**Kick-off: automatic formulation workstation**

Coatings, cosmetics and lubricant laboratories want to make small trial batches overnight without staff. We will build them an enclosed laboratory robot that doses, heats and stirs each recipe. Plan for 20 machines a year.

**Process**
- One run makes at least ten batches of 100 mL and two of 1 L.
- Ingredients are liquids, powders and pastes, dosed by weight and readable to 2 mg.
- Dispersing needs a tip speed of 6 m/s in the small batches and 15 m/s in the large ones. Sticky product must not rest on the vessel wall.
- Batches reach 250 °C for up to four hours. The laboratory's cryostat supplies cooling oil at 2 bar.
- Samples go into at least 12 vials of 8 mL (17 mm across, 60 mm high). Some batches need ultrasonic treatment.
- The handling system carries 10 kg at its tool mount.

**Site**
- The machine stands as an island of at most 2.7 × 1.1 m, with 1 m aisles and a 2.5 m ceiling.
- It is rolled in through a doorway 1.1 m wide and 2.0 m high, and weighs at most 700 kg.
- Staff must reach everything they fill or clean within 600 mm of an edge.
- Supply: 400 V three-phase, 10 kW. Solvent vapour leaves through the room's 100 mm duct.

**Safety**
- Nobody can reach in while anything moves or a vessel is above 60 °C.
- Nothing that is held may fall when power fails.

**Cost**
Aim for €90,000 to build one machine, with at most €10,000 of one-off tooling for the whole design.

Processes and suppliers are open.

---

**What the recipes ask for**

Liquids, powders and pastes need different dosing heads, and sampling and ultrasound need two more tools. One handling system with exchangeable tools serves them all. I plan twelve 100 mL vessels in two banks of six, and three 1 L vessels. The worst handling case is 10 kg with its centre 120 mm off the turning axis, accelerated at 1.5 m/s².

**Weigh in the tool, not under the vessel**

A balance under each vessel would mean fifteen cells, each loaded by oil hoses and a stirrer at 6000 rpm. Instead each of four dosing tools carries a 220 g by 1 mg force-compensation cell and measures what leaves it. The whole dosing head hangs on the cell's arm, so the paste plunger's 500 N stays inside the weighed parts. Four cells also suit the cost aim.

**A gantry over the deck**

An articulated arm would stand in the middle of the deck and need about 1 m of reach each way, with its elbow under a 2 m door height. A gantry leaves the deck free. It travels 1950 × 600 × 350 mm.

- **X:** I allow 40 kg moving, so acceleration takes 40 × 1.5 = 60 N of the drive's 120 N. A 57 mm stepper with 3:1 gearbox turns a 30 mm pinion on a rack.
- **Y:** 25 kg × 1.5 = 38 N, of 50 N. Here a stepper drives a 24 mm pinion directly.
- **Beam:** a 120 × 60 mm aluminium extrusion, 2216 mm long. Taken as simply supported, without the rails' help, 392 N at mid-span bends it 1.1 mm (I about 1.2 × 10⁶ mm⁴). The dosing nose hangs free in a vessel at least 100 mm deep, so that is bearable.
- **X carriages:** with the column fully forward, 25 kg × 9.81 × 0.33 m plus 12 N m of payload offset makes 93 N m. Over rails 84 mm apart, and with the dead weight, that is about 650 N a carriage. Size 20 carriages carry over 10 kN.

**350 mm of stroke under a 2 m door**

A plain ram needs 350 mm of travel plus 85 mm for its two carriages. Starting at the column's foot, 1405 mm up, it would reach 1840 mm and strike the beam at 1810 mm. So the column telescopes in two stages of 175 mm. One motor turns two 12 × 5 ball screws of opposite hand through belts, and the second nut doubles the stroke.

Payload, stages and acceleration ask about 180 N at the tool; the drive gives 300 N. That 300 N is 600 N at the middle stage, or 600 × 5 / 2π = 0.48 N m at the motor, and the spring brake holds 1 N m.

The turning axis runs in two 6804 bearings 25 mm apart. The payload's 11.8 N m puts 470 N on each, against about 2.3 kN static rating. Swinging 10 kg at 120 mm up to 90°/s in 0.2 s takes 1.1 N m; the drive gives 4 N m.

**A coupling that holds without power**

An electromagnet would drop the tool in a power cut. I use three 6 mm balls under a 25 mm spigot's flank, wedged by a sleeve with a 3° taper. Hung centrally and accelerated upward at 1.5 m/s², 10 kg pulls with 113 N, and the contacts' springs add about 5 N. Ignoring friction, that lifts the sleeve with 118 × tan 3° = 6.2 N. Its spring gives 0.19 × (42 − 10) = 6.1 N and its weight adds 1 N. A load 120 mm off the axis tips about the edge of the 70 mm flange and pulls with some 113 × 155 / 35 = 500 N, which is 26 N of lift. Then friction must hold the sleeve. If it slips, a straight land below the taper stops the balls pushing it further.

A voice coil lifts the sleeve once the tool is set down. Holding it up takes 8 N of the coil's rated 9 N. Sleeve and spigot are hardened 420 steel, and the sleeve's guide, taper and land are ground in one holding.

**Vessels stirred from below**

A stirrer from above would block the dosing opening. Each vessel therefore has a 400 W servo under the deck, a shaft through a PTFE lip seal and a toothed disc. The price is a seal under the product, so a drain sits between seal and bearing. At 6000 rpm the discs' outer corners, at radius 11.4 and 28.2 mm, run at 7.2 and 17.7 m/s.

A PTFE blade on a geared ring in the lid wipes the wall. Cups, shafts, discs and scrapers are 316 steel. Lids and cup seats are glass-filled PPS, which bears 250 °C for hours; for days I would pay for PEEK. A band heater and an oil jacket surround each cup.

**Vapour on one side, switchgear on the other**

A bulkhead splits the bay under the deck. Air is drawn down through two deck slots, about 440 cm² of opening together, into the wet bay and out through the 100 mm duct. Fans keep the dry bay at higher pressure, and a pressure switch stops the machine if that fails.

Three 48 V, 3 kW supplies feed the two banks and the large vessels. Each stirrer draws 400 / 48 = 8.3 A plus its losses from its own 15 A way.

**Two hoods**

With one hood, the far side would lie some 900 mm away. Two hoods put the centreline 470 mm from either face. Glass would double the panes' weight, so they are 6 mm acrylic, which strong solvents can craze; the buyer has to name his before release. Two 500 N gas springs per hood give 175 N m open against about 143 N m of weight. Their force runs through metal bars, not through the acrylic. If one spring leaks empty, 88 N m is left, under which the hood would come down. So the right spring of each hood has a locking tube round its rod, which catches on the cylinder's edge when the hood is fully open and is released by hand. At the springs' arm of 175 mm the full 143 N m presses on it with 143 / 0.175 = 817 N, and it holds 1000 N. How far the hood twists when that side alone bears it is to be tested.

**Making twenty a year**

The tooling limit rules out moulds, so the dosing heads' covers are printed in PA12. I spend tooling on two extrusion dies, for beam and arm, whose rail seats are then milled in one set-up. Other families follow the same rule:

- Frame: sawn S235 tube, welded and powder coated.
- Panels and most housings: laser-cut 304, bent where needed. Housings too deep to bend in one piece get a welded seam.
- Gantry and tool plates: milled 6061, anodised.
- Cups and jackets: turned 316, then welded.

Motors, guides, cells, pumps, valves and supplies are bought.

**Cables, assembly and service**

Gantry cables climb the rear right upright, pass through two chains and go down the column as rolling flat cables. A coiled lead crosses the turning axis.

The table is welded first. Service bay, deck, pumps, leak-tested vessel banks and stands follow. The upper frame is built with its gantry and lowered on as a unit, with shims and wide holes taking up the weld errors. Panes, hoods and the four long panels come last; these panels unscrew from below for service.

**Check against the brief**

- Batches: met, twelve and three. Vials: met, sixteen. Liquids, powders and pastes by weight: there is a tool for each, but stock for a night isn't shown. The tools hold 200 mL of powder and 130 mL of paste for 3 L of batches, and only one liquid is stored. The buyer's recipes must settle which containers and canisters to add. Straight from the needles solvent would go by volume, so recipe solvent goes through the weighing tip tool. It draws from a 19 mL cup beside the vials that the needles fill just before, so that no open stock stands beside hot vessels. At 12.5 mL a time a litre takes 80 fills, and as the cup holds only one, each needs a change to the needle head and back. That is slow; whether a run still fits into the night is to be checked.
- Tip speed: 7.2 and 17.7 m/s at rated speed; to be tested in thick product.
- Vessel wall: the blade wipes it up to the rim's chamfer, since one that ended at the ring gear's skirt would leave 4 mm unwiped; to be tested with sticky product.
- 2 mg: the cell reads 1 mg, but the head with its motor outweighs the cell's 220 g. How the cell balances that has to be settled with its maker, then tested with stirrers running.
- 250 °C for four hours, oil at 2 bar: to be tested, above all the PPS lids and the scraper motors on them, rated for 180 °C. These hang 1 to 2 mm from the hot jackets, so their temperature has to be worked out first; the model has no heat shield.
- Ultrasound: a 70 W probe is fitted; its effect is to be tested.
- 10 kg: drives, X guides and wrist carry it by the sums above. The coupling and the Y and Z guides are to be tested with the load off centre.
- Island and doorway: met, 2410 × 972 mm over stop button and knobs, 1917 mm high.
- Ceiling and aisles: met; open hoods rise to 2.16 m and swing out 0.8 m.
- Reach: met, 470 mm.
- Mass: budgeted at 520 kg with one hood; a fuller estimate with both gives about 595 kg. To be weighed.
- 10 kW: not shown. Flat out, loads would sum to 9.4 kW, about 10.5 kW with supply losses, so the controller runs only two of the three large vessels at once. That saves 0.95 kW and leaves 8.5 kW, about 9.4 kW with losses. This counts motors by their output; their own losses may take it past 10 kW, and a bank past its supply's 3 kW. Both sums are due before release, and may limit how many small vessels run at once.
- Vapour: the duct fits; airflow to be tested. The draught could fail while vessels run at 250 °C, so a flow switch at the duct's mouth stops heaters, drives and solvent pumps. Its setting is missed: the flow that keeps vapour well below its explosive limit has to be worked out.
- No access: not shown. Spring-shut locks are meant to hold the hoods until all stands still below 50 °C. Magnets would free them in a mains failure; these locks need power to open, so that a dead machine stays closed over hot vessels. A service key is meant for cooled vessels, but nothing in the model keeps it from hot ones: it needs a temperature interlock that works without mains. The safety relay gets no standstill or temperature signal; both must be wired to it.
- Nothing falls: ball lock and Z brake hold without power; to be tested with 10 kg off centre, where the lock relies on friction and its land.
- Cost: not costed; machine and dies have to be priced against €90,000 and €10,000. Four cells, printed covers, rack drives and only two dies serve it.

Trade-offs I accept: the controller must steer a carried tool round parked ones, and the rear 250 mm of Y is free only over an empty stand. A tool with a tip can use only 285 mm of Z before it meets the deck. Refilling powder by hand doesn't suit a night without staff, and stays open. The tare button needs an open hood. The lid pinions run with a 0.2 mm gap underneath, and the motor drivers' cooling on the boards needs a temperature test.

**Still open to fire**

The model that follows has a flow switch but no flow to set it to. That holds up its release. So does the heat left in the vessels once the switch trips: how they are cooled then has to be worked out.

design.py (build123d, millimetres) builds the pieces and their assembly, and ends with product, the parts list, where each made piece names the folder of its shop programs. Part 1 of 7:

FILE: design.py
"""Formulation workstation: a tool-changing gantry over a deck of stirred vessels, under two lifting hoods."""

from collections import defaultdict
from math import acos, atan2, cos, degrees, hypot, pi, radians, sin, sqrt, tan
from typing import NamedTuple

from build123d import *


UP, DOWN, RIGHT, LEFT, BACK, FRONT = (0, 0, 1), (0, 0, -1), (1, 0, 0), (-1, 0, 0), (0, 1, 0), (0, -1, 0)
HERE, HALF_TURN, CUT = Location(), Rot(0, 0, 180), Mode.SUBTRACT
BOTH = (-1, 1)
PITCH = {2.5: 0.45, 3: 0.5, 4: 0.7, 5: 0.8, 6: 1, 8: 1.25, 10: 1.5, 12: 1.75}  # ISO 261 coarse
CLEARANCE = {3: 3.4, 4: 4.5, 5: 5.5, 6: 6.6, 8: 9}  # ISO 273 medium
COUNTERBORE = {3: 6.5, 4: 8.2, 5: 10.2, 6: 11}
HEADS = {"ISO4762": {3: (5.5, 3, 2.5), 4: (7, 4, 3), 5: (8.5, 5, 4), 6: (10, 6, 5), 8: (13, 8, 6)},  # across, high, key
         "ISO7380": {3: (5.7, 1.65, 2), 4: (7.6, 2.2, 2.5), 5: (9.5, 2.75, 3), 6: (10.5, 3.3, 4)}}
RIVET_NUTS = {4: (6, 8.7, 4.5), 5: (7, 9.8, 5.5), 6: (9, 11.2, 6.5)}  # hole, length as set, thread
CAP, BUTTON, GRUB, TAPPING = "ISO4762", "ISO7380", "ISO4026", "TAPPING"
SCREW_NAMES = {CAP: "Cap screw M", BUTTON: "Button screw M", GRUB: "Set screw M", TAPPING: "Tapping screw "}


def span(width, middle=0):
    return middle - width / 2, middle + width / 2


def row(count, pitch, middle=0):
    return [middle + (k - (count - 1) / 2) * pitch for k in range(count)]


def grid(xs, ys, zs):
    return [(x, y, z) for x in xs for y in ys for z in zs]


def polar(radius, angle, z=0):
    return radius * cos(radians(angle)), radius * sin(radians(angle)), z


def spot(place, point=(0, 0, 0)):
    return tuple(round(v, 5) for v in (place * Pos(*point)).position)


def heading(place, way):
    return tuple(round(v, 6) for v in (place * Pos(*way)).position - place.position)


def facing(point, way):
    return Plane(origin=point, z_dir=way).location


class Fix(NamedTuple):
    """A pattern of like screws. The points lie on the outer face of what is clamped, and the heads look along way."""

    d: float
    length: float
    grip: float
    way: tuple
    points: list
    sink: float = 0  # depth of the counterbore
    deep: float = 0  # depth of the tapped hole, where it isn't the usual one
    head: str = CAP
    wall: float = 0  # thickness of a tube or sheet that is too thin to tap, and takes rivet nuts

    def at(self, *places):
        return self._replace(way=heading(places[0], self.way), points=[spot(place, p) for place in places for p in self.points])

    def inside(self, place):
        return self.at(place.inverse())

    def under(self, depth):
        return [tuple(Vector(p) - Vector(self.way) * depth) for p in self.points]

    @property
    def thread_depth(self):
        return self.deep or round(self.sink + self.length - self.grip + 2 * PITCH[self.d] + 1)

    def clear(self, play=0):
        drill(CLEARANCE[round(self.d)] + play, self.points, self.way, self.grip)
        if self.sink:
            drill(COUNTERBORE[round(self.d)], self.points, self.way, self.sink)

    def tap(self):
        drill(RIVET_NUTS[self.d][0] if self.wall else self.d, self.under(self.grip), self.way, self.wall or self.thread_depth)

    def threads(self):
        return [thread(self.d, a, b) for a, b in zip(self.under(self.grip), self.under(self.grip + self.thread_depth))]


def thread(d, start, end, male=False, pitch=0):
    return {"male": male, "d": d, "pitch": pitch or PITCH[d], "from": list(start), "to": list(end)}


def grub(d, length, point, way):
    """A set screw whose tip bears at point. It goes in with thread locker, as does every screw and nut on a shaft or a carriage."""
    return Fix(d, length, 0, way, [tuple(Vector(point) + Vector(way) * length)], head=GRUB)


class Motor(NamedTuple):
    """A bought motor: its face lies on z = 0 and its shaft, with a flat toward +x, points up."""

    side: float
    length: float
    pilot: float
    shaft: float
    reach: float
    holes: list
    gearbox: tuple = ()  # across, long


def square(pitch):
    return grid(span(pitch), span(pitch), [0])


def motor_fix(motor, d, length, grip, sink=0):
    return Fix(d, length, grip, UP, [(x, y, grip) for x, y, _ in motor.holes], sink)


NEMA23, NEMA17 = square(47.14), square(31)
PILOT_HIGH, SHAFT_FLAT = 2, 0.5

BOARD_T, STANDOFF_D, STANDOFF_HIGH, EARTH_STUD_HIGH = 2.4, 4.2, 8, 12
GROMMET_D, HOSE_GROMMET_D, GROMMET_GRIP = 10, 16, 2
PRESS, THIN_PRESS, PIN_PRESS = 0.04, 0.025, 0.03  # interference in aluminium: of a bearing, a thin-section bearing, a pin
BACKLASH = 0.15
CLEAR_OF_ALL = 700  # how far a piece is brought in, where no other travel is given

# Table
LENGTH, DEPTH = 2320, 900
TUBE, TUBE_WALL, WALL = 50, 2, 3
CASTOR_HIGH, CASTOR_PLATE, CASTOR_PLATE_T, CASTOR_FLANGE = 120, 110, 10, 7
TABLE_LOW, BAY_LOW, TABLE_TOP = CASTOR_HIGH + CASTOR_PLATE_T, 378, 745
LEVELS = (TABLE_LOW + TUBE / 2, BAY_LOW + TUBE / 2, TABLE_TOP - TUBE / 2)
LEG_X, LEG_Y = (LENGTH - TUBE) / 2, (DEPTH - TUBE) / 2
LONG_RAIL, CROSS_RAIL, BAY_X = LEG_X - TUBE, DEPTH - 2 * TUBE, LEG_X / 2
LONG_HOLES, CROSS_HOLES = row(3, 440), row(3, 330)
MOUNT_HOLES = LONG_HOLES[1:]
BEARERS = (-350, 350, 1000)  # under the deck
CASTOR_AT = (LENGTH / 2 - CASTOR_PLATE / 2 - 2, DEPTH / 2 - CASTOR_PLATE / 2 - 2)
CASTOR_FIX = Fix(8, 16, CASTOR_FLANGE, DOWN, grid(span(74), span(74), [CASTOR_HIGH - CASTOR_FLANGE]), deep=CASTOR_PLATE_T)
FOOT_OFFSET, WHEEL_OFFSET, WHEEL_D, WHEEL_W = 4, -48, 74, 32
SHELF_T, SHELF_DEEP = 1.5, DEPTH - 8
PANEL_T, PANEL_W, PANEL_Z, PANEL_SHIFT, END_PANEL_W = 1.2, 1139, (LEVELS[1] + LEVELS[2]) / 2, 15, DEPTH - 16
PANEL_LOW, PANEL_TOP = BAY_LOW - PANEL_Z, TABLE_TOP - PANEL_Z
PANEL_AT = [Pos(side * (BAY_X + PANEL_SHIFT), -DEPTH / 2, PANEL_Z) for side in BOTH]
PANEL_LIP, PANEL_TUCK = (1040, 38), 5  # a panel tucks in behind the rim, and its lip is screwed on under the rail
PANEL_FIX = Fix(5, 12, PANEL_T, DOWN, grid(LONG_HOLES, [TUBE / 2], [PANEL_LOW - PANEL_T]), head=BUTTON)
FAN_PANEL_AT, EXHAUST_PANEL_AT = [HALF_TURN * place for place in PANEL_AT]
FAN_SIDE, FAN_T, FAN_X, VENT_X = 120, 25, span(140, 50), span(160, -235)  # the fans blow into the dry bay
FAN_FIX = Fix(4, 10, PANEL_T, FRONT, grid(span(105), [-PANEL_T], span(105)), head=BUTTON)
INLET_AT, EXHAUST_AT, EXHAUST_D = (-465, 0, 90), (0, 0, 20), 100
EXHAUST_FIX = Fix(4, 8, PANEL_T, BACK, grid(span(92), [0], span(92)), deep=7)
FLOW_SWITCH, FLOW_SWITCH_X = (24, 24, 44), -90  # beside the duct's mouth, with its probe in the draught
FLOW_SWITCH_FIX = Fix(4, 8, PANEL_T, FRONT, grid([FLOW_SWITCH_X], [-PANEL_T], span(28)), head=BUTTON)
MAIN_SWITCH_AT, MAIN_SWITCH_D, PC_SOCKET_AT, PANEL_EARTH_AT = (-375, 0, 80), 44, (-465, 0, 0), (-520, 0, 0)
MAIN_SWITCH_FIX = Fix(4, 16, 6, FRONT, [(MAIN_SWITCH_AT[0] + u, -PANEL_T - 6, MAIN_SWITCH_AT[2] + u) for u in span(48)], head=BUTTON, wall=PANEL_T)
END_PANEL_AT = [turn * Pos(LENGTH / 2, 0, PANEL_Z) * Rot(0, 0, 90) for turn in (HALF_TURN, HERE)]
TABLE_EARTH_AT = (LEG_X, LEG_Y - TUBE / 2, 600)
# A bulkhead parts the wet bay, which the exhaust draws on, from the dry bay with the switchgear, which the fans keep at a higher pressure
BULKHEAD_T, BULKHEAD_X = 1.5, BEARERS[1] - TUBE / 2
WET_FACE = BULKHEAD_X - BULKHEAD_T
TRANSIT_Z, TRANSIT_SIZE, TRANSIT_WINDOW, TRANSIT_HOLE = 570, (236, 84, 8), (196, 68), 8.5
TRANSIT_WAYS = [(y, z) for y in row(12, 16) for z in row(4, 16, TRANSIT_Z)]
TRANSIT_FIX = Fix(4, 16, TRANSIT_SIZE[2], LEFT, grid([WET_FACE - TRANSIT_SIZE[2]], span(220), span(60, TRANSIT_Z)), head=BUTTON, wall=BULKHEAD_T)
PURGE_SWITCH_AT = (BULKHEAD_X, 250, 640)

# Upper frame
RIM_T, RIM_Y, RIM_TOP, RIM_KNEE, RIM_INNER = 3, 456, 848, 816, 378
LEAN, FOOT_Y, ROOF_Z = 12.5, 440, 1900
RIM_LINE = [(-RIM_Y, TABLE_TOP - 6), (-RIM_Y, RIM_KNEE), (-FOOT_Y - 3, RIM_TOP), (-RIM_INNER, RIM_TOP)]
UPRIGHT_W, UPRIGHT_D, TOP_TUBE = 40, 50, 40
UPRIGHT_X, INNER_X = (LENGTH - UPRIGHT_W) / 2, LENGTH / 2 - UPRIGHT_W
SLOPE, SLANT = tan(radians(LEAN)), cos(radians(LEAN))
UPRIGHT_LONG = (ROOF_Z - RIM_TOP) / SLANT
TOP_Y, TOP_Z = 185, ROOF_Z - TOP_TUBE / 2
TIE_LONG = 2 * (FOOT_Y - UPRIGHT_D / SLANT - (TOP_Z - RIM_TOP) * SLOPE)
END_RAIL_LONG, END_RAIL_HIGH = 864, RIM_TOP - RIM_T - TABLE_TOP
END_RAIL_FIX = Fix(5, 16, WALL, UP, grid([LEG_X], CROSS_HOLES, [TABLE_TOP + WALL]))
PORT_Y, PORT_Z, PORT_D = [side * y for side in BOTH for y in row(4, 60, 180)], 768, 12
FRAME_EARTH_AT = (INNER_X, 340, 800)
PANE_T, PANE_LOW, PANE_PLAY = 6, 788, 1  # acrylic grows 0.6 a metre more than steel in 10 K, so its holes have play
PANE_X = LENGTH / 2 + PANE_T
RAIL_PANE_FIX = Fix(4, 16, PANE_T, RIGHT, grid([PANE_X], row(9, 100), [803]), head=BUTTON, wall=WALL)
TIE_PANE_FIX = RAIL_PANE_FIX._replace(points=grid([PANE_X], row(4, 80), [TOP_Z]))
STOP_AT = (PANE_X, 350, 825)  # on the left end
STOP_FIX = Fix(4, 20, PANE_T + 4, RIGHT, grid([PANE_X + 4], span(50, STOP_AT[1]), [STOP_AT[2] - 2]), wall=WALL)
ROOF_Y = TOP_Y + TOP_TUBE / 2
ROOF_FIX = Fix(4, 16, PANE_T, UP, grid(row(6, 360), [-TOP_Y], [ROOF_Z + PANE_T]), head=BUTTON, wall=WALL)
BRACKET_T, SHIM_T, WASHER_T, BRACKET_PLAY = 10, 2, 1.6, 1.4  # shims and wide holes take up what welding leaves of the frame's sizes
BRACKET_X, BRACKET_S = INNER_X - SHIM_T - BRACKET_T, (960, 1015)


def upright_at(side):
    """The foot of a front upright; the rear ones lie half a turn on."""
    return Pos(side * UPRIGHT_X, UPRIGHT_D / 2 / SLANT - FOOT_Y, RIM_TOP) * Rot(-LEAN, 0, 0)


def upright_pane_fix(side):
    return Fix(4, 16, PANE_T, (side, 0, 0), grid([side * (UPRIGHT_W / 2 + PANE_T)], [0], row(7, 150, 540)), head=BUTTON, wall=WALL)


def upright_beam_fix(side):
    grip = SHIM_T + BRACKET_T + WASHER_T
    return Fix(6, 25, grip, (-side, 0, 0), grid([-side * (UPRIGHT_W / 2 + grip)], [0], BRACKET_S), wall=WALL)


def right_end(fix_of):
    return fix_of(1).at(upright_at(1)), fix_of(-1).at(HALF_TURN * upright_at(-1))


HOOD_SWITCH, HOOD_SWITCH_S = (46, 66, 100), 125
HOOD_SWITCH_FIX = Fix(4, 55, HOOD_SWITCH[0], RIGHT, grid([UPRIGHT_W / 2 + HOOD_SWITCH[0]], [0], span(76, HOOD_SWITCH_S)), wall=WALL)

# Hoods
HOOD_Y, HOOD_LOW, HOOD_R, HOOD_OPEN = 470, 852, 20, 85
HINGE_AT, HINGE_X, HINGE_WIDE, LEAF_T, LEAF_HOLE = (0, -209, ROOF_Z + PANE_T + 6), row(3, 1090), 60, 5, 24
FACET = Pos(*HINGE_AT) * Rot(LEAN, 0, 0)  # the hood's top facet falls toward the front by the same angle as the uprights lean
HOOD_KNEE = spot(FACET, (0, -170, -6))[1:]
HOOD_LINE = [(-HOOD_Y, HOOD_LOW), (-HOOD_Y, HOOD_KNEE[1] - (HOOD_Y + HOOD_KNEE[0]) * tan(radians(40))), HOOD_KNEE, spot(FACET, (0, -4, -6))[1:]]
CHEEK_T, BAR_T, BAR_W = 8, 10, 30
CHEEK_X = LENGTH / 2 - CHEEK_T
FIXED_LEAF_FIX = Fix(5, 20, LEAF_T + PANE_T, UP, grid(span(36), [LEAF_HOLE], [LEAF_T - 6]), head=BUTTON, wall=WALL)
HOOD_LEAF_FIX = Fix(5, 20, LEAF_T + PANE_T, UP, grid(span(36), [-LEAF_HOLE], [LEAF_T - 6]), deep=BAR_T, head=BUTTON)
TOP_BAR_FIX = Fix(5, 12, PANE_T, UP, grid(row(6, 400), [-LEAF_HOLE], [-6]), deep=BAR_T, head=BUTTON)
# The gas springs' pull stays in metal: side bars and top bar are screwed together, and the hinges sit on packers in notches of the acrylic
TOP_BAR_Y, TOP_BAR_Z, PACKER_W = span(BAR_W, -LEAF_HOLE - 1), (-6 - PANE_T - BAR_T, -6 - PANE_T), 20
CORNER_FIX = Fix(4, 16, BAR_T, UP, grid([CHEEK_X - BAR_T / 2], span(15, -LEAF_HOLE - 3), [TOP_BAR_Z[1]]), 4.4)
SILL_W, SILL_HIGH, SILL_WALL, SILL_LONG = 20, 60, 3, 2 * CHEEK_X - 2
SILL_AT = Pos(0, SILL_W / 2 + PANE_T - HOOD_Y, HOOD_LOW + SILL_HIGH / 2)
KNOB_D, KNOB_HIGH, KNOB_Z = 28, 16, 866
KNOB_FIX = Fix(6, 20, PANE_T, FRONT, grid([-600 + k * 578 for k in range(4)], [-HOOD_Y], [KNOB_Z]), wall=SILL_WALL)
SILL_FIX = Fix(4, 16, PANE_T, FRONT, grid(row(3, 1130), [-HOOD_Y], [895]), head=BUTTON, wall=SILL_WALL)
TAG_X, TAG_Z, TAG_GAP = HOOD_SWITCH[0] / 2 - INNER_X, (950, 1000), 0.1  # the block whose tongue the hood switch's bolt holds
TAG_FIX = Fix(4, 16, PANE_T, FRONT, grid([TAG_X], [-HOOD_Y], span(30, sum(TAG_Z) / 2)), head=BUTTON)
SIDE_BAR_S, SIDE_BAR_Y = (170, 1010), -65
STRUT_X, LUG_T, LUG_R = 1131, 6, 11
STRUT_TOP, STRUT_FOOT = (-42, 905), (SIDE_BAR_Y, 465)  # across and along the upright
STRUT_ENDS = [spot(upright_at(1), (0, *end))[1:] for end in (STRUT_TOP, STRUT_FOOT)]
STRUT_SHUT = hypot(*(a - b for a, b in zip(*STRUT_ENDS)))
HOOD_RAISED = Pos(*HINGE_AT) * Rot(-HOOD_OPEN, 0, 0) * Pos(*HINGE_AT).inverse()
STRUT_OPEN = (Vector(spot(HOOD_RAISED, (0, *STRUT_ENDS[1]))) - Vector(0, *STRUT_ENDS[0])).length
STRUT_TUBE, STRUT_PISTON = 350, 8
SEAL_LONG, SEAL_BULB, SEAL_SQUEEZE = 2 * INNER_X - 4, 10, 3
DAMPER_PAD, DAMPER_S, DAMPER_X, DAMPER_D = (35, 8, 40), 370, 2, 12
DAMPER_OUT = -SIDE_BAR_Y - BAR_W / 2 - UPRIGHT_D / 2 - DAMPER_PAD[1]  # with the hood shut, and its rod pushed in


def damper_at(side):
    return upright_at(side) * Plane(origin=(side * DAMPER_X, -UPRIGHT_D / 2 - DAMPER_PAD[1], DAMPER_S), x_dir=(side, 0, 0), z_dir=FRONT).location


def side_bar_fix(side):
    return Fix(4, 16, CHEEK_T, (side, 0, 0), grid([side * UPRIGHT_W / 2], [SIDE_BAR_Y], row(5, 195, sum(SIDE_BAR_S) / 2)), deep=BAR_T, head=BUTTON)


ARM_X, ARM_Y, TOOL_TURN = -520, -120, 30
X_ENDS, Y_ENDS, STAGE_TRAVEL = (-1010, 940), (-330, 270), 175
ARM_TOP, COLUMN_LOW = 1770, 1405
BUFFER_D, BUFFER_T = 16, 8
# The controller steers a tool round what stands on the deck: it runs the whole length in this lane, and goes down over this spot as far as the tool's length allows.
FREE_LANE, FREE_SPOT = {"y": -50 - ARM_Y, "turn": -TOOL_TURN}, {"x": 700 - ARM_X, "y": -90 - ARM_Y, "turn": -TOOL_TURN}


class Guide(NamedTuple):
    """A profile rail on z = 0 along x, with its carriage."""

    wide: float
    high: float
    screw: float
    sink: float
    pitch: float
    total: float
    gap: float
    across: float
    long: float
    holes: tuple


GUIDE_20 = Guide(20, 17.5, 5, 8.5, 60, 30, 4.6, 44, 77, (36, 32))
GUIDE_15 = Guide(15, 15, 4, 5.3, 60, 28, 4.3, 34, 61, (26, 26))
GUIDE_MINI = Guide(15, 10, 3, 4.5, 40, 16, 4, 32, 42, (20, 25))
RACK_SIDE, RACK_PITCH = 15, 120
SEAT_DEEP, SEAT_PLAY = 2, 0.5  # rails and racks lie in seats that are milled into pads of the extrusion


def rail_fix(guide, length, screw_length, deep):
    return Fix(guide.screw, screw_length, guide.high, UP, grid(row(int((length - 12) // guide.pitch) + 1, guide.pitch), [0], [guide.high]), guide.sink, deep)


def carriage_fix(guide, length, grip, sink=0):
    return Fix(guide.screw, length, grip, UP, grid(span(guide.holes[0]), span(guide.holes[1]), [guide.total + grip]), sink, guide.screw + 2)


def seats(guide, rail, rack):
    """The master rail and the rack bear on the rib between them; the second rail is set parallel by the carriage."""
    return [(rail - guide.wide / 2, rail + guide.wide / 2 + SEAT_PLAY), (rack - RACK_SIDE / 2 - SEAT_PLAY, rack + RACK_SIDE / 2), span(guide.wide + 2 * SEAT_PLAY, -rail)]


def rack_fix(length):
    return Fix(5, 16, RACK_SIDE, UP, grid(row(int((length - 20) // RACK_PITCH) + 1, RACK_PITCH), [0], [RACK_SIDE]), 5.7, 8)


SWITCH_FIX = Fix(3, 12, 8, UP, [(0, 0, 8)], deep=7)
SWITCH_EYE, HOME_AHEAD = 18, 8  # from a home switch's screw to its eye; it meets its flag this far before the buffer

# X axis
X_PLATE, X_PLATE_T, X_PLATE_W = (-90, 160), 10, 170
BEAM_W, BEAM_HIGH, BEAM_LONG, BEAM_FLOOR = 120, 60, 2 * BRACKET_X, 8
BEAM_LOW = ARM_TOP + X_PLATE_T + GUIDE_20.total
BEAM_AT = Pos(0, 0, BEAM_LOW)
BEAM_PORTS = [(y, z) for y in span(48) for z in (16, 38)]
BEAM_FIX = Fix(6, 20, BRACKET_T, RIGHT, [(BRACKET_X + BRACKET_T, y, BEAM_LOW + z) for y, z in BEAM_PORTS], 6.2)
X_RAIL_LONG, X_RAIL_Y, X_BLOCKS = 2210, 42, (-50, 55)
X_PINION_D, X_PINION_AT = 30, (128, -11.5)
HANGING = Rot(180, 0, 0)
X_RAILS = [Pos(0, side * X_RAIL_Y, 0) * HANGING for side in BOTH]
X_RACK = Pos(0, X_PINION_AT[1] + (X_PINION_D + RACK_SIDE) / 2, 0) * HANGING
X_RAIL_FIX, X_RACK_FIX = rail_fix(GUIDE_20, X_RAIL_LONG, 16, BEAM_FLOOR), rack_fix(X_RAIL_LONG)
X_PADS, X_SEATS = ((0, 56), (-56, -28)), seats(GUIDE_20, X_RAIL_Y, spot(X_RACK)[1])
X_BLOCK_AT = [Pos(x, 0, BEAM_LOW - ARM_TOP) * rail for rail in X_RAILS for x in X_BLOCKS]
X_BLOCK_FIX = carriage_fix(GUIDE_20, 10, X_PLATE_T, 5.3)
X_MOTOR = Motor(57, 95, 40, 12, 36, [polar(26, a) for a in range(45, 360, 90)], (60, 52))  # gearbox 3:1
X_MOTOR_FIX = motor_fix(X_MOTOR, 4, 12, X_PLATE_T, 4.4)
X_SWITCH_AT = Pos(-70, -10, X_PLATE_T) * HALF_TURN
X_FLAG = Fix(6, 20, 14, DOWN, [spot(Pos(X_ENDS[0] + HOME_AHEAD, 0, BEAM_LOW - 14 - X_PLATE_T) * X_SWITCH_AT, (SWITCH_EYE, 0, 0))], deep=BEAM_FLOOR)  # a screw's head, set 2 over the switch
X_BUFFER_AT = (BRACKET_X, 0, ARM_TOP + X_PLATE_T / 2)
CHAIN_T, CHAIN_HIGH, CHAIN_PITCH = 22, 66, 30
CHAIN_END_LONG, CHAIN_END_T, CHAIN_BRACKET_T = 30, 5, 3
X_CHAIN_R, X_CHAIN_LEGS = 60, (1830, 270)  # fixed, moving: the loop runs from x = -985 to -10
X_CHAIN_AT = Pos(-740, 150 + X_CHAIN_R, ROOF_Z - TOP_TUBE - 10 - CHAIN_HIGH)
TROUGH_T, TROUGH_X, TROUGH_Y = 5, (-1070, 1090), (124, 280)  # the chain slides in a clear trough under the rear top rail
TROUGH_Z = (spot(X_CHAIN_AT)[2] - TROUGH_T, ROOF_Z - TOP_TUBE)
TROUGH_FIX = Fix(5, 16, TROUGH_T, DOWN, grid(row(6, 400), [TOP_Y], [TROUGH_Z[1] - TROUGH_T]), head=BUTTON, wall=WALL)
X_CHAIN_FIX = Fix(5, 12, TROUGH_T, DOWN, grid(span(20, 1065), [168], [TROUGH_Z[0]]), head=BUTTON)
X_CHAIN_END_AT = X_CHAIN_AT * Pos(X_CHAIN_LEGS[1] - CHAIN_END_LONG / 2, X_CHAIN_R + CHAIN_T / 2, 0)
CHAIN_END_FIX = Fix(4, 8, CHAIN_BRACKET_T, BACK, grid([0], [CHAIN_END_T + CHAIN_BRACKET_T], span(30, CHAIN_HIGH / 2)), deep=CHAIN_END_T)
DRIVER_AT = Pos(-ARM_X, 0, -ARM_TOP) * X_CHAIN_END_AT
DRIVER_FIX = Fix(4, 8, CHAIN_BRACKET_T, UP, grid([32], (304, 322), [CHAIN_BRACKET_T]), deep=7)

ARM_W, ARM_HIGH, ARM_LONG, ARM_WALL, ARM_CEILING = 140, 70, 880, 6, 8
ARM_FIX = Fix(6, 10, X_PLATE_T, UP, grid(span(40), span(152), [X_PLATE_T]), 6.4, ARM_CEILING)
CAP_WALL, CAP_END, CAP_LAP = 6, 10, 20
CAP_FIX = Fix(4, 12, CAP_WALL, UP, grid(span(40), [ARM_LONG / 2 - 10], [CAP_WALL]), deep=ARM_CEILING, head=BUTTON)
Y_RAIL_LONG, Y_RAIL_X, Y_BLOCKS, Y_PINION_D = 860, 45, (-15, 118), 24
ALONG_ARM = Pos(0, 0, -ARM_CEILING) * Rot(0, 0, 90) * HANGING
Y_RAILS = [Pos(side * Y_RAIL_X, 0, 0) * ALONG_ARM for side in BOTH]
Y_RACK = Pos((Y_PINION_D + RACK_SIDE) / 2, 0, 0) * ALONG_ARM
Y_RAIL_FIX, Y_RACK_FIX = rail_fix(GUIDE_15, Y_RAIL_LONG, 16, ARM_CEILING), rack_fix(Y_RAIL_LONG - 30)
Y_PADS, Y_SEATS = ((9, 56), (-56, -34)), seats(GUIDE_15, Y_RAIL_X, spot(Y_RACK)[0])
DOWEL_D, DOWEL_FIT, ARM_DOWELS = 6, 6.02, grid([0], span(140), [0])
ARM_GROOVES, ARM_GROOVE = row(2, 30, -ARM_HIGH / 2), (3, 1)  # along each side; wide, deep

# Column
Y_PLATE_T, Y_PLATE_W, Y_PLATE_Y = 10, 126, (-102, 162)
Y_PLATE_TOP = ARM_TOP - COLUMN_LOW - ARM_CEILING - GUIDE_15.total
Y_PLATE_LOW = Y_PLATE_TOP - Y_PLATE_T
Y_BLOCK_AT = [Pos(0, y, ARM_TOP - COLUMN_LOW) * rail for rail in Y_RAILS for y in Y_BLOCKS]
Y_BLOCK_FIX = carriage_fix(GUIDE_15, 10, Y_PLATE_T, 4.4)
Y_BUFFER_AT = (0, ARM_LONG / 2, COLUMN_LOW + Y_PLATE_TOP - Y_PLATE_T / 2 - ARM_TOP)
Y_MOTOR, Y_MOTOR_AT = Motor(56, 76, 38.1, 8, 34, NEMA23), Pos(0, 131, Y_PLATE_LOW)
Y_MOTOR_FIX = motor_fix(Y_MOTOR, 4, 12, Y_PLATE_T, 4.4)
Y_SWITCH_AT = Pos(-14, -78, Y_PLATE_TOP) * Rot(0, 0, -90)
Y_FLAG = Fix(6, 20, 12, DOWN, [spot(Pos(0, Y_ENDS[0] + HOME_AHEAD, -ARM_CEILING - 12 - Y_PLATE_TOP) * Y_SWITCH_AT, (SWITCH_EYE, 0, 0))], deep=ARM_CEILING)
STAGE_W, STAGE_Z, COVER_T = 42, (1, 264), 1.5
INNER_Y = (23, 33)
MIDDLE_Y = (INNER_Y[1] + GUIDE_MINI.total, INNER_Y[1] + GUIDE_MINI.total + 8)
FIXED_Y = (MIDDLE_Y[1] + GUIDE_MINI.total, MIDDLE_Y[1] + GUIDE_MINI.total + 10)
FIXED_W, HANGER_Y, HANGER_LOW = 111, (FIXED_Y[1], FIXED_Y[1] + 16), 265
HANGER_FIX = Fix(5, 16, Y_PLATE_T, UP, grid(row(3, 22), [sum(HANGER_Y) / 2], [Y_PLATE_TOP]), 5.4)
COLUMN_FIX = Fix(6, 25, 16, BACK, grid(span(84), [HANGER_Y[1]], (276, 304)), deep=10)
Z_RAIL_LONG, Z_BLOCKS = STAGE_Z[1] - STAGE_Z[0], (22, 65)
UPENDED = Plane(origin=(0, 0, 0), x_dir=UP, z_dir=BACK).location
Z_RAILS = [Pos(0, ys[1], sum(STAGE_Z) / 2) * UPENDED for ys in (INNER_Y, MIDDLE_Y)]
Z_BLOCK_AT = [[Pos(0, ys[1], z) * UPENDED for z in Z_BLOCKS] for ys in (INNER_Y, MIDDLE_Y)]
Z_RAIL_FIX = rail_fix(GUIDE_MINI, Z_RAIL_LONG, 12, 10)
Z_BLOCK_FIXES = [carriage_fix(GUIDE_MINI, 8, 8, 3.6), carriage_fix(GUIDE_MINI, 10, 10, 3.6)]
HEAD_Z, HEAD_W, HEAD_Y = (267, 281), 103, (-45.5, 66)
HEAD_FIX = Fix(4, 20, HEAD_Z[1] - HEAD_Z[0], UP, grid(span(24), [sum(MIDDLE_Y) / 2], [HEAD_Z[1]]), 4.4)
SCREW_D, SCREW_LEAD, SCREW_X, SCREW_Y, SCREW_LOW = 12, 5, 36, 45, 40
SCREW_BEARING = (8, 22, 11)
SCREW_SHOULDER = HEAD_Z[1] - SCREW_BEARING[2]
PULLEY_TEETH, BELT_TEETH, BELT_PITCH, BELT_W, PULLEY_TRACKS = 24, 69, 3, 9, (9, 27)  # HTD 3M
PULLEY_D, BELT_SPAN = PULLEY_TEETH * BELT_PITCH / pi - 0.76, (BELT_TEETH - PULLEY_TEETH) * BELT_PITCH / 2
Z_MOTOR_Y = SCREW_Y - sqrt(BELT_SPAN ** 2 - SCREW_X ** 2)
Z_MOTOR, Z_MOTOR_AT, BRAKE_T = Motor(56, 90, 38.1, 8, 45, NEMA23), Pos(0, Z_MOTOR_Y, HEAD_Z[0]), 26
Z_MOTOR_FIX = motor_fix(Z_MOTOR, 4, 16, HEAD_Z[1] - HEAD_Z[0], 4.4)
PULLEY_FIX = grub(4, 6, (4 - SHAFT_FLAT, 0, 18), RIGHT)
BELT_TAKE_UP = 2  # the motor slides to tension both belts
KEEPER_T = 2.5
KEEPER_FIX = Fix(3, 8, KEEPER_T, UP, [p for x in span(2 * SCREW_X) for p in grid(span(24, x), span(24, SCREW_Y), [HEAD_Z[1] + KEEPER_T])], head=BUTTON)
NUT_D, NUT_FLANGE, NUT_SEAT_T = 24, (28, 40, 10), 25
Z_BUFFER_T = 10  # a ring on each nut meets the stage head, one at each end of the travel
NUT_AT = [Pos(side * SCREW_X, SCREW_Y, HEAD_Z[0] - Z_BUFFER_T - NUT_FLANGE[2] - drop) for side, drop in zip(BOTH, (STAGE_TRAVEL, 0))]
NUT_FIX = Fix(4, 16, NUT_FLANGE[2], UP, [polar(16, a, NUT_FLANGE[2]) for a in (60, 120, 240, 300)])
FIXED_SEAT_FIX = Fix(4, 16, 10, BACK, grid([-SCREW_X], [FIXED_Y[1]], (53, 66)), 4.4, 13)
TONGUE_T = 6
INNER_SEAT_FIX = Fix(4, 12, TONGUE_T, FRONT, grid([14], [INNER_Y[0] - TONGUE_T], (228, 241)), 2.4, 10, BUTTON)
COLUMN_DOWELS = grid(span(84), [HANGER_Y[1]], [290])
# A flat cable hangs in a rolling loop on each side of the inner cover. Its fixed leg comes from a box under the Y plate, through a notch in the stage head.
FLAT_T, FLAT_X, FLAT_Y, FLAT_BEND_Z, FLAT_NOTCH = 0.5, (33, 49), -11.5, 70, (6, 49)  # the legs' places; the notch's depth and length
FLAT_BOX = (10, 58, 14)
FLAT_BOX_AT = [Pos(side * FLAT_X[1], FLAT_Y, Y_PLATE_LOW) for side in BOTH]
FLAT_BOX_FIX = Fix(3, 20, FLAT_BOX[2], DOWN, grid([0], span(50), [-FLAT_BOX[2]]), deep=Y_PLATE_T)
Z_SWITCH_AT = Pos(0, FIXED_Y[0], 307) * Plane(origin=(0, 0, 0), x_dir=DOWN, z_dir=FRONT).location
Z_FLAG = Fix(6, 16, 6, UP, [(0, FIXED_Y[0] - SWITCH_FIX.grip - 6.5, HEAD_Z[1] + 6)], deep=HEAD_Z[1] - HEAD_Z[0])  # a screw's head, 1.5 before the switch's eye
WRIST_W, WRIST_Y, WRIST_Z, WRIST_LID_T = 60, (-42, INNER_Y[0]), (4, 58), 6
WRIST_BEARING, WRIST_SEATS = (20, 32, 7), (6, 31)  # 6804
WRIST_BORE, SPACER_LONG = WRIST_BEARING[1] - THIN_PRESS, WRIST_SEATS[1] - WRIST_SEATS[0] - WRIST_BEARING[2]
WRIST_FIX = Fix(4, 12, 10, BACK, grid(span(31), [INNER_Y[1]], (16, 48)), 4.4, 9.5)
WRIST_LID_FIX = Fix(4, 12, WRIST_LID_T, UP, grid(span(51), (-34, 4), [WRIST_Z[1] + WRIST_LID_T]))
TURN_MOTOR = Motor(42, 44, 22, 8, 22, [polar(16, a) for a in range(45, 360, 90)], (42, 40))  # gearbox 30:1
TURN_MOTOR_AT = Pos(0, 0, WRIST_Z[1] + WRIST_LID_T) * Rot(0, 0, -90) * HANGING
TURN_MOTOR_FIX = motor_fix(TURN_MOTOR, 3, 8, WRIST_LID_T, 3.3)
SPINDLE_FIX = grub(4, 6, (0, SHAFT_FLAT - TURN_MOTOR.shaft / 2, 50), FRONT)
TURN_SWITCH_AT, TURN_SWITCH = Pos(12, -31, 1.5), (4, 25)  # it looks down on a half ring that turns with the coupling, whose edge is the axis's zero
VANE_T, VANE_R = 1.5, (20, 37)
COVERS = {"inner": (WRIST_W, WRIST_Y[0], 14, (2, 262), [(-20, 14), (-20, 34)]),  # inside width, front, rear edge, heights, screws
          "middle": (HEAD_W, HEAD_Y[0], HEAD_Y[1], (1, HEAD_Z[1]), [(-39, 274), (24, 274)]),
          "outer": (FIXED_W, -48.5, FIXED_Y[1], (0, 291), [(sum(FIXED_Y) / 2, z) for z in (15, 110, 205)])}
FLANK_SEAM = 10  # the outer cover is too deep to bend in one piece; its weld is ground flush
Y_CHAIN_R, Y_CHAIN_LEGS, Y_CHAIN_ROLL = 85, (217, 240), (ARM_Y - Y_ENDS[0]) // 2  # moving and fixed leg; how far the loop can roll forward
Y_CHAIN_AT = Pos(-12, -26 - Y_CHAIN_ROLL, 220) * Rot(0, 0, 90)  # at the front end of the travel the loop just clears the column
Y_CHAIN_FIX = Fix(4, 12, CHAIN_END_T + COVER_T, RIGHT, grid([FIXED_W / 2 + COVER_T + CHAIN_END_T], [sum(FIXED_Y) / 2], (240, 266)), 2.4, 12, BUTTON)
ANCHOR_AT = Pos(0, ARM_Y, COLUMN_LOW - ARM_TOP) * Y_CHAIN_AT * Pos(Y_CHAIN_LEGS[1] - CHAIN_END_LONG / 2, Y_CHAIN_R + CHAIN_T / 2, 0)
ANCHOR_FIX = Fix(4, 8, CHAIN_BRACKET_T, LEFT, grid([-ARM_W / 2 - CHAIN_BRACKET_T], span(16, spot(ANCHOR_AT)[1]), [-ARM_HIGH / 2]), deep=ARM_WALL)


def cover_fixes(name):
    wide, _, _, _, points = COVERS[name]
    return [Fix(3, 6, COVER_T, (side, 0, 0), [(side * (wide / 2 + COVER_T), y, z) for y, z in points], head=BUTTON) for side in BOTH]


# Tool coupling
SOCKET_D, SOCKET_HIGH, SOCKET_ROOF, FLANGE_D, FLANGE_T, CORE_D = 80, 33, 3, 70, 7, 34
SPIGOT_D, SPIGOT_HIGH, BALL_D, BALL_Z, BALL_R, BALL_LIP, BALL_PLAY = 25, 26, 6, 13, 14.15, 5.5, 0.1
# The sleeve's taper wedges the balls under the spigot's flank, so that the tool lies tight on the flange. Its spring alone holds it down under the payload, and it has 2 of travel in hand.
SLEEVE_D, SLEEVE_BORE, SLEEVE_HIGH, SLEEVE_LIFT, SLEEVE_Z, WEDGE = 44, CORE_D + 0.08, 11, 5, FLANGE_T + 2, 3
WEDGE_LEAD, SAFETY_LAND = 1.5, 0.7  # the taper runs on below the balls and ends in a straight land, on which no pull on the tool can lift the sleeve
MAGNET_D, MAGNET_Z, COIL_HIGH = 52, (5.5, 15.5), 16
LOCK_SENSOR_AT = Pos(0, 24, FLANGE_T)
LEAD_BUSH, LEAD_BUSH_AT = (4.2, 7, 5), (SOCKET_D / 2, 0, 11)  # where the coiled lead enters; bore, outside, long
COUPLING_AT = Pos(0, 0, -SOCKET_HIGH - 1) * Rot(0, 0, TOOL_TURN)
SPINDLE_THREAD = (71, 79.5)
PIN_D, PIN_LONG, PIN_HOLE, PIN_X, CONTACT_D, CONTACT_X = 5, 14, 5.03, -26, 12, 26
SLEEVE_TOP = SOCKET_HIGH - SOCKET_ROOF - SLEEVE_Z - SLEEVE_LIFT
SOCKET_FIX = [Fix(3, 10, (SOCKET_D - FLANGE_D) / 2, polar(1, a), [polar(SOCKET_D / 2, a, FLANGE_T / 2)], head=BUTTON) for a in range(30, 360, 60)]

# Tools; their frame has its origin on the spigot's axis, level with the top of the housing
TOOL_X, TOOL_W, TOOL_HIGH, TOOL_T, TOOL_R, SKIRT_Z = (-135, 70), 90, 200, 2, 12, -190
TOOL_INSIDE_W, BASE_Z, BRIDGE_Z = TOOL_W - 2 * TOOL_T, (-TOOL_HIGH, -180), (-12, -TOOL_T)
SHELL_SEAM = -55  # the shell is too deep to bend in one piece; its weld is ground flush
BOSS_D, BOSS_TOP = 80, 6
BOSS_FIX = Fix(4, 12, BOSS_TOP + TOOL_T, UP, grid([0], span(56), [BOSS_TOP]), 4.4, 10)
SHELL_FIXES = [Fix(3, 8, TOOL_T, way, grid([x], span(75), [-185]), head=BUTTON) for x, way in zip(TOOL_X, (LEFT, RIGHT))]
FACE_FIXES = [Fix(3, 8, TOOL_T, (0, side, 0), grid((-105, 42), [side * TOOL_W / 2], (-185, -7)), head=BUTTON) for side in BOTH]
DISPLAY_AT, DISPLAY_SIZE, BUTTON_AT = (-76, -50), (86, 68), (40, -TOOL_W / 2, -113)
CELL_X, CELL_W, CELL_TOP, CELL_ARM_Z = (-100, 60), 64, -112, (-176, -156)
CELL_FIX = Fix(4, 20, BASE_Z[1] - BASE_Z[0], DOWN, [(-70, -20, -TOOL_HIGH), (40, 20, -TOOL_HIGH)], 8)
PARK_PINS, PARK_PIN_D = (-88, -42), 6
TOOL_BOARD, TOOL_BOARD_HOLES = (90, 60), grid(span(82), span(52), [0])
TOOL_BOARD_AT = Pos(-55, TOOL_W / 2 - STANDOFF_HIGH, -58) * Rot(90, 0, 0)
HEAD_PLATE_X, HEAD_PLATE_W, HEAD_PLATE_TOP, NOZZLE_X = (74, 82), 62, -44, 120
FORK_Z, SHELF_Z, WIRE_HOLE_Z = (-152, -140), (-140, -120), -82
HEAD_PLATE_FIX = Fix(4, 12, 8, RIGHT, grid([HEAD_PLATE_X[1]], span(48), [sum(CELL_ARM_Z) / 2]), 4.4)
FORK_FIX = Fix(4, 16, FORK_Z[1] - FORK_Z[0], DOWN, grid([97], span(46), [FORK_Z[0]]), 4.4)  # ties the fork to the shelf against the plunger's force
HEAD_SHELF_FIX = Fix(4, 12, 8, LEFT, grid([HEAD_PLATE_X[0]], span(28), [sum(SHELF_Z) / 2]), 4.4)
HEAD_COVER_FIX = Fix(2.9, 9.5, 8, LEFT, grid([HEAD_PLATE_X[0]], [0], (-106, -58)), 4.4, head=TAPPING)
HEAD_COVER_X, HEAD_COVER_W = (HEAD_PLATE_X[1], 150), 56
HEAD_COVER_TOPS = {"Short": HEAD_PLATE_TOP, "Tall": 5, "Paste": 110}
HEAD_COVER_STEP = (104, 30)  # a cover stands back to this x above this height, to turn past the column's corners
DOSER_AT = Pos(NOZZLE_X, 0, SHELF_Z[1]) * HANGING
AUGER_MOTOR = Motor(42, 48, 22, 5, 15, NEMA17)
DOSER_FIX = motor_fix(AUGER_MOTOR, 3, 8, SHELF_Z[1] - SHELF_Z[0], 16)
# A barrel slides into its fork from the side, past two ball plungers; its piston's button slides into the claw, or its auger's tongue into the dog.
ROD_D, ROD_OUT, CLAW_Z, CLAW_WAY = 6, 9, (3, 19), 20
BUTTON_D, BUTTON_Z, BUTTON_NECK, TONGUE_W, BARREL_FLANGE_T = 12, (4.4, 8.4), 7, 3, 3  # over the barrel's flange
CLAW_FIX, DOG_FIX = grub(3, 5, (0, ROD_D / 2, 6), BACK), grub(3, 5, (AUGER_MOTOR.shaft / 2 - SHAFT_FLAT, 0, 9), RIGHT)
DETENT_D, DETENT_LONG, DETENT_BALL, DETENT_NOSE, DETENT_BITE = 4, 9, 2.5, 0.8, 0.6
BARREL_AT = Pos(NOZZLE_X, 0, FORK_Z[1])
FORK_END, FORK_SEAT, PICK_RAMP = NOZZLE_X + 18, BARREL_FLANGE_T + 0.2, 1.5  # ramps on shelf and fork lead a flange into its slot


class Barrel(NamedTuple):
    bore: float
    outside: float
    flange: float
    long: float
    neck: float
    nose: float
    stroke: float
    fork: float
    flats: float = 0  # across the flange, where it has to hold an auger's torque

    @property
    def detents(self):
        """The ball plungers' noses, just past the barrel's widest place."""
        centre = (self.outside + DETENT_BALL) / 2
        x, y = NOZZLE_X + sqrt(centre ** 2 - (centre - DETENT_BITE) ** 2), self.outside / 2 - DETENT_BITE + DETENT_NOSE
        return [((x, side * y, FORK_Z[0] + 4.4), (0, side, 0)) for side in BOTH]


# 12.5 and 130 mL; the paste cartridge has no heater
# The tip's slim nose reaches through a small vessel's lid to 10 above its floor
TIP, CARTRIDGE = Barrel(20, 23, 30, 80, 7, 105, 40, HEAD_COVER_W), Barrel(40, 44, 50, 116, 30, 34, 100, 66, 47)


def pusher(barrel):
    return AUGER_MOTOR._replace(length=barrel.stroke + 30, shaft=ROD_D)


def spigot_fix(grip=BRIDGE_Z[1] - BRIDGE_Z[0]):
    return Fix(6, 16, grip, DOWN, [(0, 0, BRIDGE_Z[1] - grip)], grip - 3.8)


# Needle head
NEEDLE_PLATE_X, NEEDLE_FOOT_X, NEEDLE_LOW, NEEDLE_ENDS = (-100, 215), (-100, -30), -60, (20, 210)
SPREAD_Z, SPREAD_X, SPREAD_Y, NEEDLE_PITCHES, GUIDE_ROD_Z = -35, 115, 22, (9, 57), -28
NEEDLE_FOOT_FIX = Fix(4, 16, 10, UP, grid([-70], span(60), [BRIDGE_Z[1]]), 4.4)
NEEDLE_END_FIX = Fix(4, 12, 10, UP, grid([0], span(50), [BRIDGE_Z[1]]), 4.4)
SPREAD_MOTOR = Motor(42, 34, 22, 8, 200, NEMA17)  # one moves the outer needles and one the inner, each by a left- and right-hand screw
SPREAD_AT = [Plane(origin=(NEEDLE_ENDS[0] - 5, side * SPREAD_Y, SPREAD_Z), x_dir=BACK, z_dir=RIGHT).location for side in BOTH]
SPREAD_FIX = motor_fix(SPREAD_MOTOR, 3, 10, 10, 3.4)
GUIDE_ROD_D, NEEDLE_INLET = 6, (0, 12, -5)
SPREAD_LEAD, SPREAD_NUT_D, SPREAD_NUT_LONG, CARRIER_T = 4, 16, 17, NEEDLE_PITCHES[0] - 0.2  # the long nut guides its carrier; the rod only keeps it from turning

# Ultrasonic probe
PROBE_HEAD_D, PROBE_D, PROBE_Z, PROBE_PILOT, CONVERTER_D = 84, 72, (-130, -32), 40, 30
PROBE_FIX = Fix(4, 20, BRIDGE_Z[1] - PROBE_Z[1], UP, [polar(32, a, BRIDGE_Z[1]) for a in (45, 225)], 18)
PROBE_PINS, PROBE_RECESS = span(56), (56, 6)  # it parks on two pins, and its lead runs from the contacts through the recess
CONVERTER_FIX = grub(5, 16, (0, CONVERTER_D / 2, -90), BACK)

# Deck
DECK_T, DECK_SIZE = 10, (2 * INNER_X - 2, CROSS_RAIL + 10)  # it roofs the electrics
DRAUGHT_X, DRAUGHT_Y = (-1050, -120), (355, 380)  # air and spills go down through these slots, over the tray in the wet bay
DECK_TOP = TABLE_TOP + DECK_T

DECK_FIX = Fix(5, 16, DECK_T, UP, grid(BEARERS, CROSS_HOLES, [DECK_TOP]), 5.4)
DECK_EARTH_FIX = Fix(5, 8, 0, DOWN, [(880, 360, TABLE_TOP)], deep=DECK_T, head=BUTTON)
MANIFOLD_AT, MANIFOLD_SIZE = [Pos(-750, y, TABLE_TOP) for y in (120, 160)], (560, 30, 30)
MANIFOLD_FIX = Fix(5, 16, DECK_T, UP, grid(span(530), [0], [DECK_T]), 5.4)


class Vessel(NamedTuple):
    """Heights count from the top of the base plate; the lid's side lobe points to -y."""

    name: str
    bore: float
    rim: float
    jacket: float
    collar: float
    module: float
    teeth: tuple  # ring, pinion
    lid: tuple  # radii: round the cup, lobe, waist
    thick: tuple  # lid base, cap, gears
    motor: tuple  # across, long
    screws: tuple
    disc: float
    mouth: float
    rod: float  # scraper
    shaft: float  # of its motor
    bearing: tuple  # round the ring gear's skirt: bore, outside, high

    @property
    def offset(self):
        return self.module * sum(self.teeth) / 2

    @property
    def level(self):
        """Of the lid base's top, on which the gears run."""
        return self.rim + self.bearing[2] - 4

    @property
    def seat(self):
        return self.level - self.thick[0]

    @property
    def cup(self):
        return self.bore + 2 * CUP_WALL

    @property
    def gearmotor(self):
        return Motor(*self.motor, self.shaft + 10, self.shaft, self.thick[0] + self.thick[2], grid(span(self.motor[0] - 9), [0], [0]))

    @property
    def gearmotor_fix(self):
        return motor_fix(self.gearmotor, 3, 10, self.thick[0], self.thick[0] - 5)

    @property
    def cap_fix(self):
        return Fix(3, 20, self.thick[0], DOWN, grid(span(2 * self.screws[0]), [self.screws[1]], [self.seat]), deep=7)

    @property
    def ear_fix(self):
        return Fix(4, 20, self.thick[1], UP, [polar(self.lid[0] + 1, a, self.level + self.thick[1]) for a in LID_EARS], deep=self.thick[0])

    @property
    def lock(self):
        """Where the thumb screw's dog enters the cup's wall, and its way."""
        return polar(self.cup / 2, LID_LOCK, self.seat + 4), polar(1, LID_LOCK)

    @property
    def scraper_r(self):
        return (self.bore - self.rod) / 2 - SCRAPER_GAP

    @property
    def blade_fix(self):
        return Fix(3, 6, BLADE_T, BACK, grid([self.scraper_r], [self.rod / 2 + BLADE_T], row(3, (self.rim - SCRAPER_LOW - 17) / 2, (self.rim + SCRAPER_LOW - 3) / 2)), deep=self.rod, head=BUTTON)

    @property
    def nipples(self):
        return [(polar(self.jacket / 2, 90, 86), polar(1, 90)), (polar(self.collar / 2, -150, self.seat - 16), polar(1, -150))]


SMALL = Vessel("Small", 40, 161, 66, 58, 1, (60, 36), (38, 25, 30), (15, 9, 6), (36, 52), (21, -33), 24, 22, 7, 6, (55, 68, 7))  # 100 mL
LARGE = Vessel("Large", 100, 216, 118, 116, 1.5, (76, 52), (68, 44, 40), (16, 11, 8), (72, 90), (36, -64), 60, 76, 10, 12, (110, 126, 8))  # 1 L
LID_EARS, LID_EAR_R, LID_LOCK, LOCK_DOG = (50, 130), 6, -15, (2.5, 1.4)  # angles from +x; the dog's size
CUP_WALL, FOOT_TOP, CUP_FLOOR, CUP_BOSS, JACKET_STEP = 3, 50, 58, (32, 38), 96
STIRRER_D, STIRRER_BEARING, BEARING_Z, SEAL = 10, (10, 26, 12), 18, (10, 22, 7)
STIRRER_SEAT, STIRRER_COLLAR = STIRRER_D + 0.005, (13, 2)  # k5; the outer ring slides into its H7 seat, where the cup's seat holds it down
FOOT_SPIGOT, HUB_D, HUB_Z = (34, 3), 20, (-6, 2, 10, BEARING_Z)  # the spigot centres a vessel on its motor; the jaw coupling's hubs plug together
SEAT_D, SEAT_FLANGE, SEAT_Z = 40, 52, (CUP_BOSS[1] - 2, FOOT_TOP - 4)  # keeps the cup's 250 C from bearing and deck, and backs the lip seal
LEAK_Z = BEARING_Z + STIRRER_BEARING[2] + 3  # of the drain between seal and bearing
DISC_T, DISC_BORE, DISC_TOOTH = 1, 5.2, 4
DISC_Z = (CUP_FLOOR + 6, CUP_FLOOR + 6 + DISC_T)
DISC_FIX = Fix(5, 8, DISC_T, UP, [(0, 0, DISC_Z[1])], head=BUTTON)
SCRAPER_LOW, SCRAPER_GAP, BLADE_T = 62, 0.5, 2
BASE_T = 12
BASE_TOP = DECK_TOP + BASE_T
STIRRER_MOTOR = Motor(57, 110, 25, 8, 14, NEMA23)
STIRRER_FIX = Fix(4, 25, BASE_T + 5, DOWN, [(x, y, -BASE_T - 5) for x, y, _ in NEMA23])
CUP_FIX = grub(5, 16, (CUP_BOSS[0] / 2, 0, SEAT_Z[1] - 4), RIGHT)
PROBE_ANGLE, PROBE_HEIGHT = 45, 54
BANK_AT, BANK_X, BANK_LONG, BANK_Y = [Pos(-725, y, BASE_TOP) for y in (-290, -50)], row(6, 110), 660, (-42, 152)
BANK_FRONT = [(45, 0), (45, 165), (85, 165), (85, 212)]
BANK_LID = [(83.5, 200), (83.5, 216), (150, 216), (150, 0)]
BANK_END_T = 8
BANK_END_X = (BANK_LONG - BANK_END_T) / 2
BANK_FIX = Fix(5, 16, BASE_T, UP, grid(span(440), span(56), [0]), 5.4, DECK_T)
BANK_END_FIX = Fix(4, 16, BASE_T, DOWN, grid([0], (65, 130), [-BASE_T]), 4.4)
BANK_FRONT_FIX = Fix(3, 8, COVER_T, FRONT, grid([0], [BANK_FRONT[0][0]], (35, 135)), head=BUTTON)
BANK_LID_FIX = Fix(3, 8, COVER_T, BACK, grid([0], [BANK_LID[-1][0]], (35, 185)), head=BUTTON)
BANK_ENDS = [Pos(side * BANK_END_X, 0, 0) for side in BOTH]
VALVE_AT, PLUG_AT, HOSE_HOLE, LEAD_HOLE = (-14, 65, 165), (34, 85, 184), (0, 45, 86), (36, 45, 54)
VALVE_PORTS = grid(span(6), [0], [-18])  # outlet, inlet
VESSEL_BOARD, VESSEL_BOARD_HOLES = (200, 80), grid(span(190), span(70), [0])
VESSEL_PLUGS = {"supply": (-92, 24), "bus": (20, 34), **{f"PT{n + 1}": (46 + 16 * n, 34) for n in range(3)},
                **{f"{kind}{n + 1}": (60 * n + 19 * k - 84, -33) for n in range(3) for k, kind in enumerate(("HEATER", "SCRAPER", "VALVE"))}}
BANK_BOARDS = [Pos(x, 97, STANDOFF_HIGH) for x in span(330)]
REACTOR_AT, REACTOR_X, REACTOR_BASE = Pos(-36, -250, BASE_TOP), row(3, 212), (520, 110)
REACTOR_FIX = BANK_FIX._replace(points=grid(span(212), span(80), [0]))
MOTOR_WINDOW = 64
VALVE_BRACKET_AT, VALVE_BRACKET = Pos(110, -90, DECK_TOP), [(25, 0), (0, 0), (0, 70), (-40, 70)]  # for the large vessels
VALVE_BRACKET_FIX = Fix(5, 10, COVER_T, UP, grid(span(100), [15], [COVER_T]), deep=DECK_T, head=BUTTON)
LARGE_VALVES = grid(row(3, 42), [-22], [VALVE_BRACKET[-1][1] + COVER_T])

# Stands and racks
POST_D, PLATE_T = 30, 12
POST_FIX = Fix(6, 25, DECK_T, DOWN, [(0, 0, -DECK_T)])
PARKED_TOP = 1180
PARKED = [("left powder tool", -600, "Powder", "Tall"), ("middle powder tool", -271, "Powder", "Short"), ("paste tool", 847, "Paste", "Paste")]
PARKED_Y, STAND_POSTS = 195, (-115, 30)
STANDS = [*[(x, PARKED_Y) for _, x, _, _ in PARKED], (160, -40)]  # the last is the carried tool's
CONTAINER_AT, CONTAINER_X, CONTAINER_POSTS = (-305, 330, 1160), row(3, 84), span(270)  # stock that is refilled by hand
TIP_RACK_AT, TIP_X, TIP_POSTS, TIP_RACK_SIZE, TIP_SEAT = (512, 80, 1030), row(8, 45), span(180), (360, 40, 75), 15
TIP_WAY = TIP.neck + 1  # a tip is lifted from its seat, and its nose leaves through a slot at the rear
GENERATOR_AT, GENERATOR_SIZE, GENERATOR_POSTS = (530, 300, 1063), (105, 140, 250), span(60)
GENERATOR_FIX = Fix(4, 20, PLATE_T, DOWN, grid([0], span(100), [0]))
TABLE_AT, TABLE_POSTS, VIAL_RACK, VIALS = (647, -250, 952), span(212), (172, 70, 30), grid(row(8, 21), span(26), [0])
VIAL_RACK_FIX = Fix(4, 20, PLATE_T, DOWN, grid(span(126), [0], [0]))
SOLVENT_CUP_AT, SOLVENT_CUP_D = (0, 62, PLATE_T), 32  # the needles fill it, and the weighing tip tool draws from it
POSTS = {"Stand post": (PARKED_TOP - TOOL_HIGH - PLATE_T, [(x + u, y) for x, y in STANDS for u in STAND_POSTS]),  # top, places
         **{name: (z, [(x + u, y) for u in us]) for name, (x, y, z), us in (("Container post", CONTAINER_AT, CONTAINER_POSTS), ("Tip post", TIP_RACK_AT, TIP_POSTS),
                                                                            ("Generator post", GENERATOR_AT, GENERATOR_POSTS), ("Table post", TABLE_AT, TABLE_POSTS))}}
POST_FEET = [Pos(x, y, DECK_TOP) for _, places in POSTS.values() for x, y in places]
PILLAR, PILLAR_PLATE = 100, 8
NEEDLE_AT, PROBE_AT = (-975, Y_ENDS[1] - 10, 1299), (935, -150, 1195)
PILLARS = {"Needle": (NEEDLE_AT[0] - 45, NEEDLE_AT[1], NEEDLE_AT[2] + NEEDLE_LOW), "Probe": (*PROBE_AT[:2], PROBE_AT[2] + PROBE_Z[0])}
PILLAR_PINS = {"Needle": [x + NEEDLE_AT[0] - PILLARS["Needle"][0] for x in PARK_PINS], "Probe": PROBE_PINS}
PILLAR_FIX = Fix(5, 16, PILLAR_PLATE, UP, grid(span(PILLAR + 28), [0], [PILLAR_PLATE]), deep=DECK_T)
BIN_AT, BIN_SIZE = Pos(410, -290, DECK_TOP), (160, 120, 228)
# A tool lowers its used tip in front of the stripper's lip and backs away, so that the tip drops into the bin
STRIPPER_T, STRIPPER_W, STRIPPER_AT = 3, 60, BIN_AT * Pos(0, BIN_SIZE[1] / 2 + 2, 0)
STRIPPER_LINE = [(30, 0), (0, 0), (0, BIN_SIZE[2] + 4), (-16, BIN_SIZE[2] + 4)]
STRIPPER_FIX = Fix(5, 10, STRIPPER_T, UP, grid(span(40), [20], [STRIPPER_T]), deep=DECK_T, head=BUTTON)
# Solvent and waste stand on the deck, under the hood's draught. Needles and probe are rinsed in a well in the waste canister's neck
CANISTER_SIZE, CANISTER_NECK = (240, 170, 130), (45, 20)
SOLVENT_AT, WASTE_AT = Pos(365, 248, DECK_TOP) * Rot(0, 0, 90), Pos(420, -100, DECK_TOP)
CANISTER_MOUTH = Pos(0, 0, CANISTER_SIZE[2] + CANISTER_NECK[1])
CAP_WAYS = [polar(9, a) for a in range(45, 360, 90)]


def post_top_fix(xs, grip):
    return Fix(6, 16, grip, UP, grid(xs, [0], [grip]), grip - 5)


# Pump station
PUMP_AT, PUMP_W, PUMP_DEEP, PUMP_HIGH, PUMP_BASE_T, PUMP_FRONT_T, PUMP_T = Pos(75, 205, DECK_TOP), 336, 157, 528, 15, 6, 2
PUMP_X, PUMP_Z, SYRINGE_Y, SYRINGE_Z, SYRINGE_STROKE = row(4, 75), (210, 470), -24, (316, 406), 60
PUMP_BASE_FIX = Fix(5, 20, PUMP_BASE_T, UP, grid(span(280), (30, 130), [PUMP_BASE_T]), 5, DECK_T)
PUMP_FRONT_FIX = Fix(4, 16, PUMP_FRONT_T, FRONT, grid(row(3, 120), [-PUMP_FRONT_T], [PUMP_BASE_T / 2]), head=BUTTON)
PUMP_FIX = Fix(4, 12, PUMP_FRONT_T, FRONT, grid([0], [-PUMP_FRONT_T], (219, 460)), head=BUTTON)
PUMP_SHELL_FIXES = [Fix(4, 10, PUMP_T, (side, 0, 0), grid([side * (PUMP_W / 2 + PUMP_T)], (55, 105), [PUMP_BASE_T / 2]), head=BUTTON) for side in BOTH]
PUMP_SEAM = 40  # the shell is too deep to bend in one piece; its weld is ground flush
GUARD_T = 4
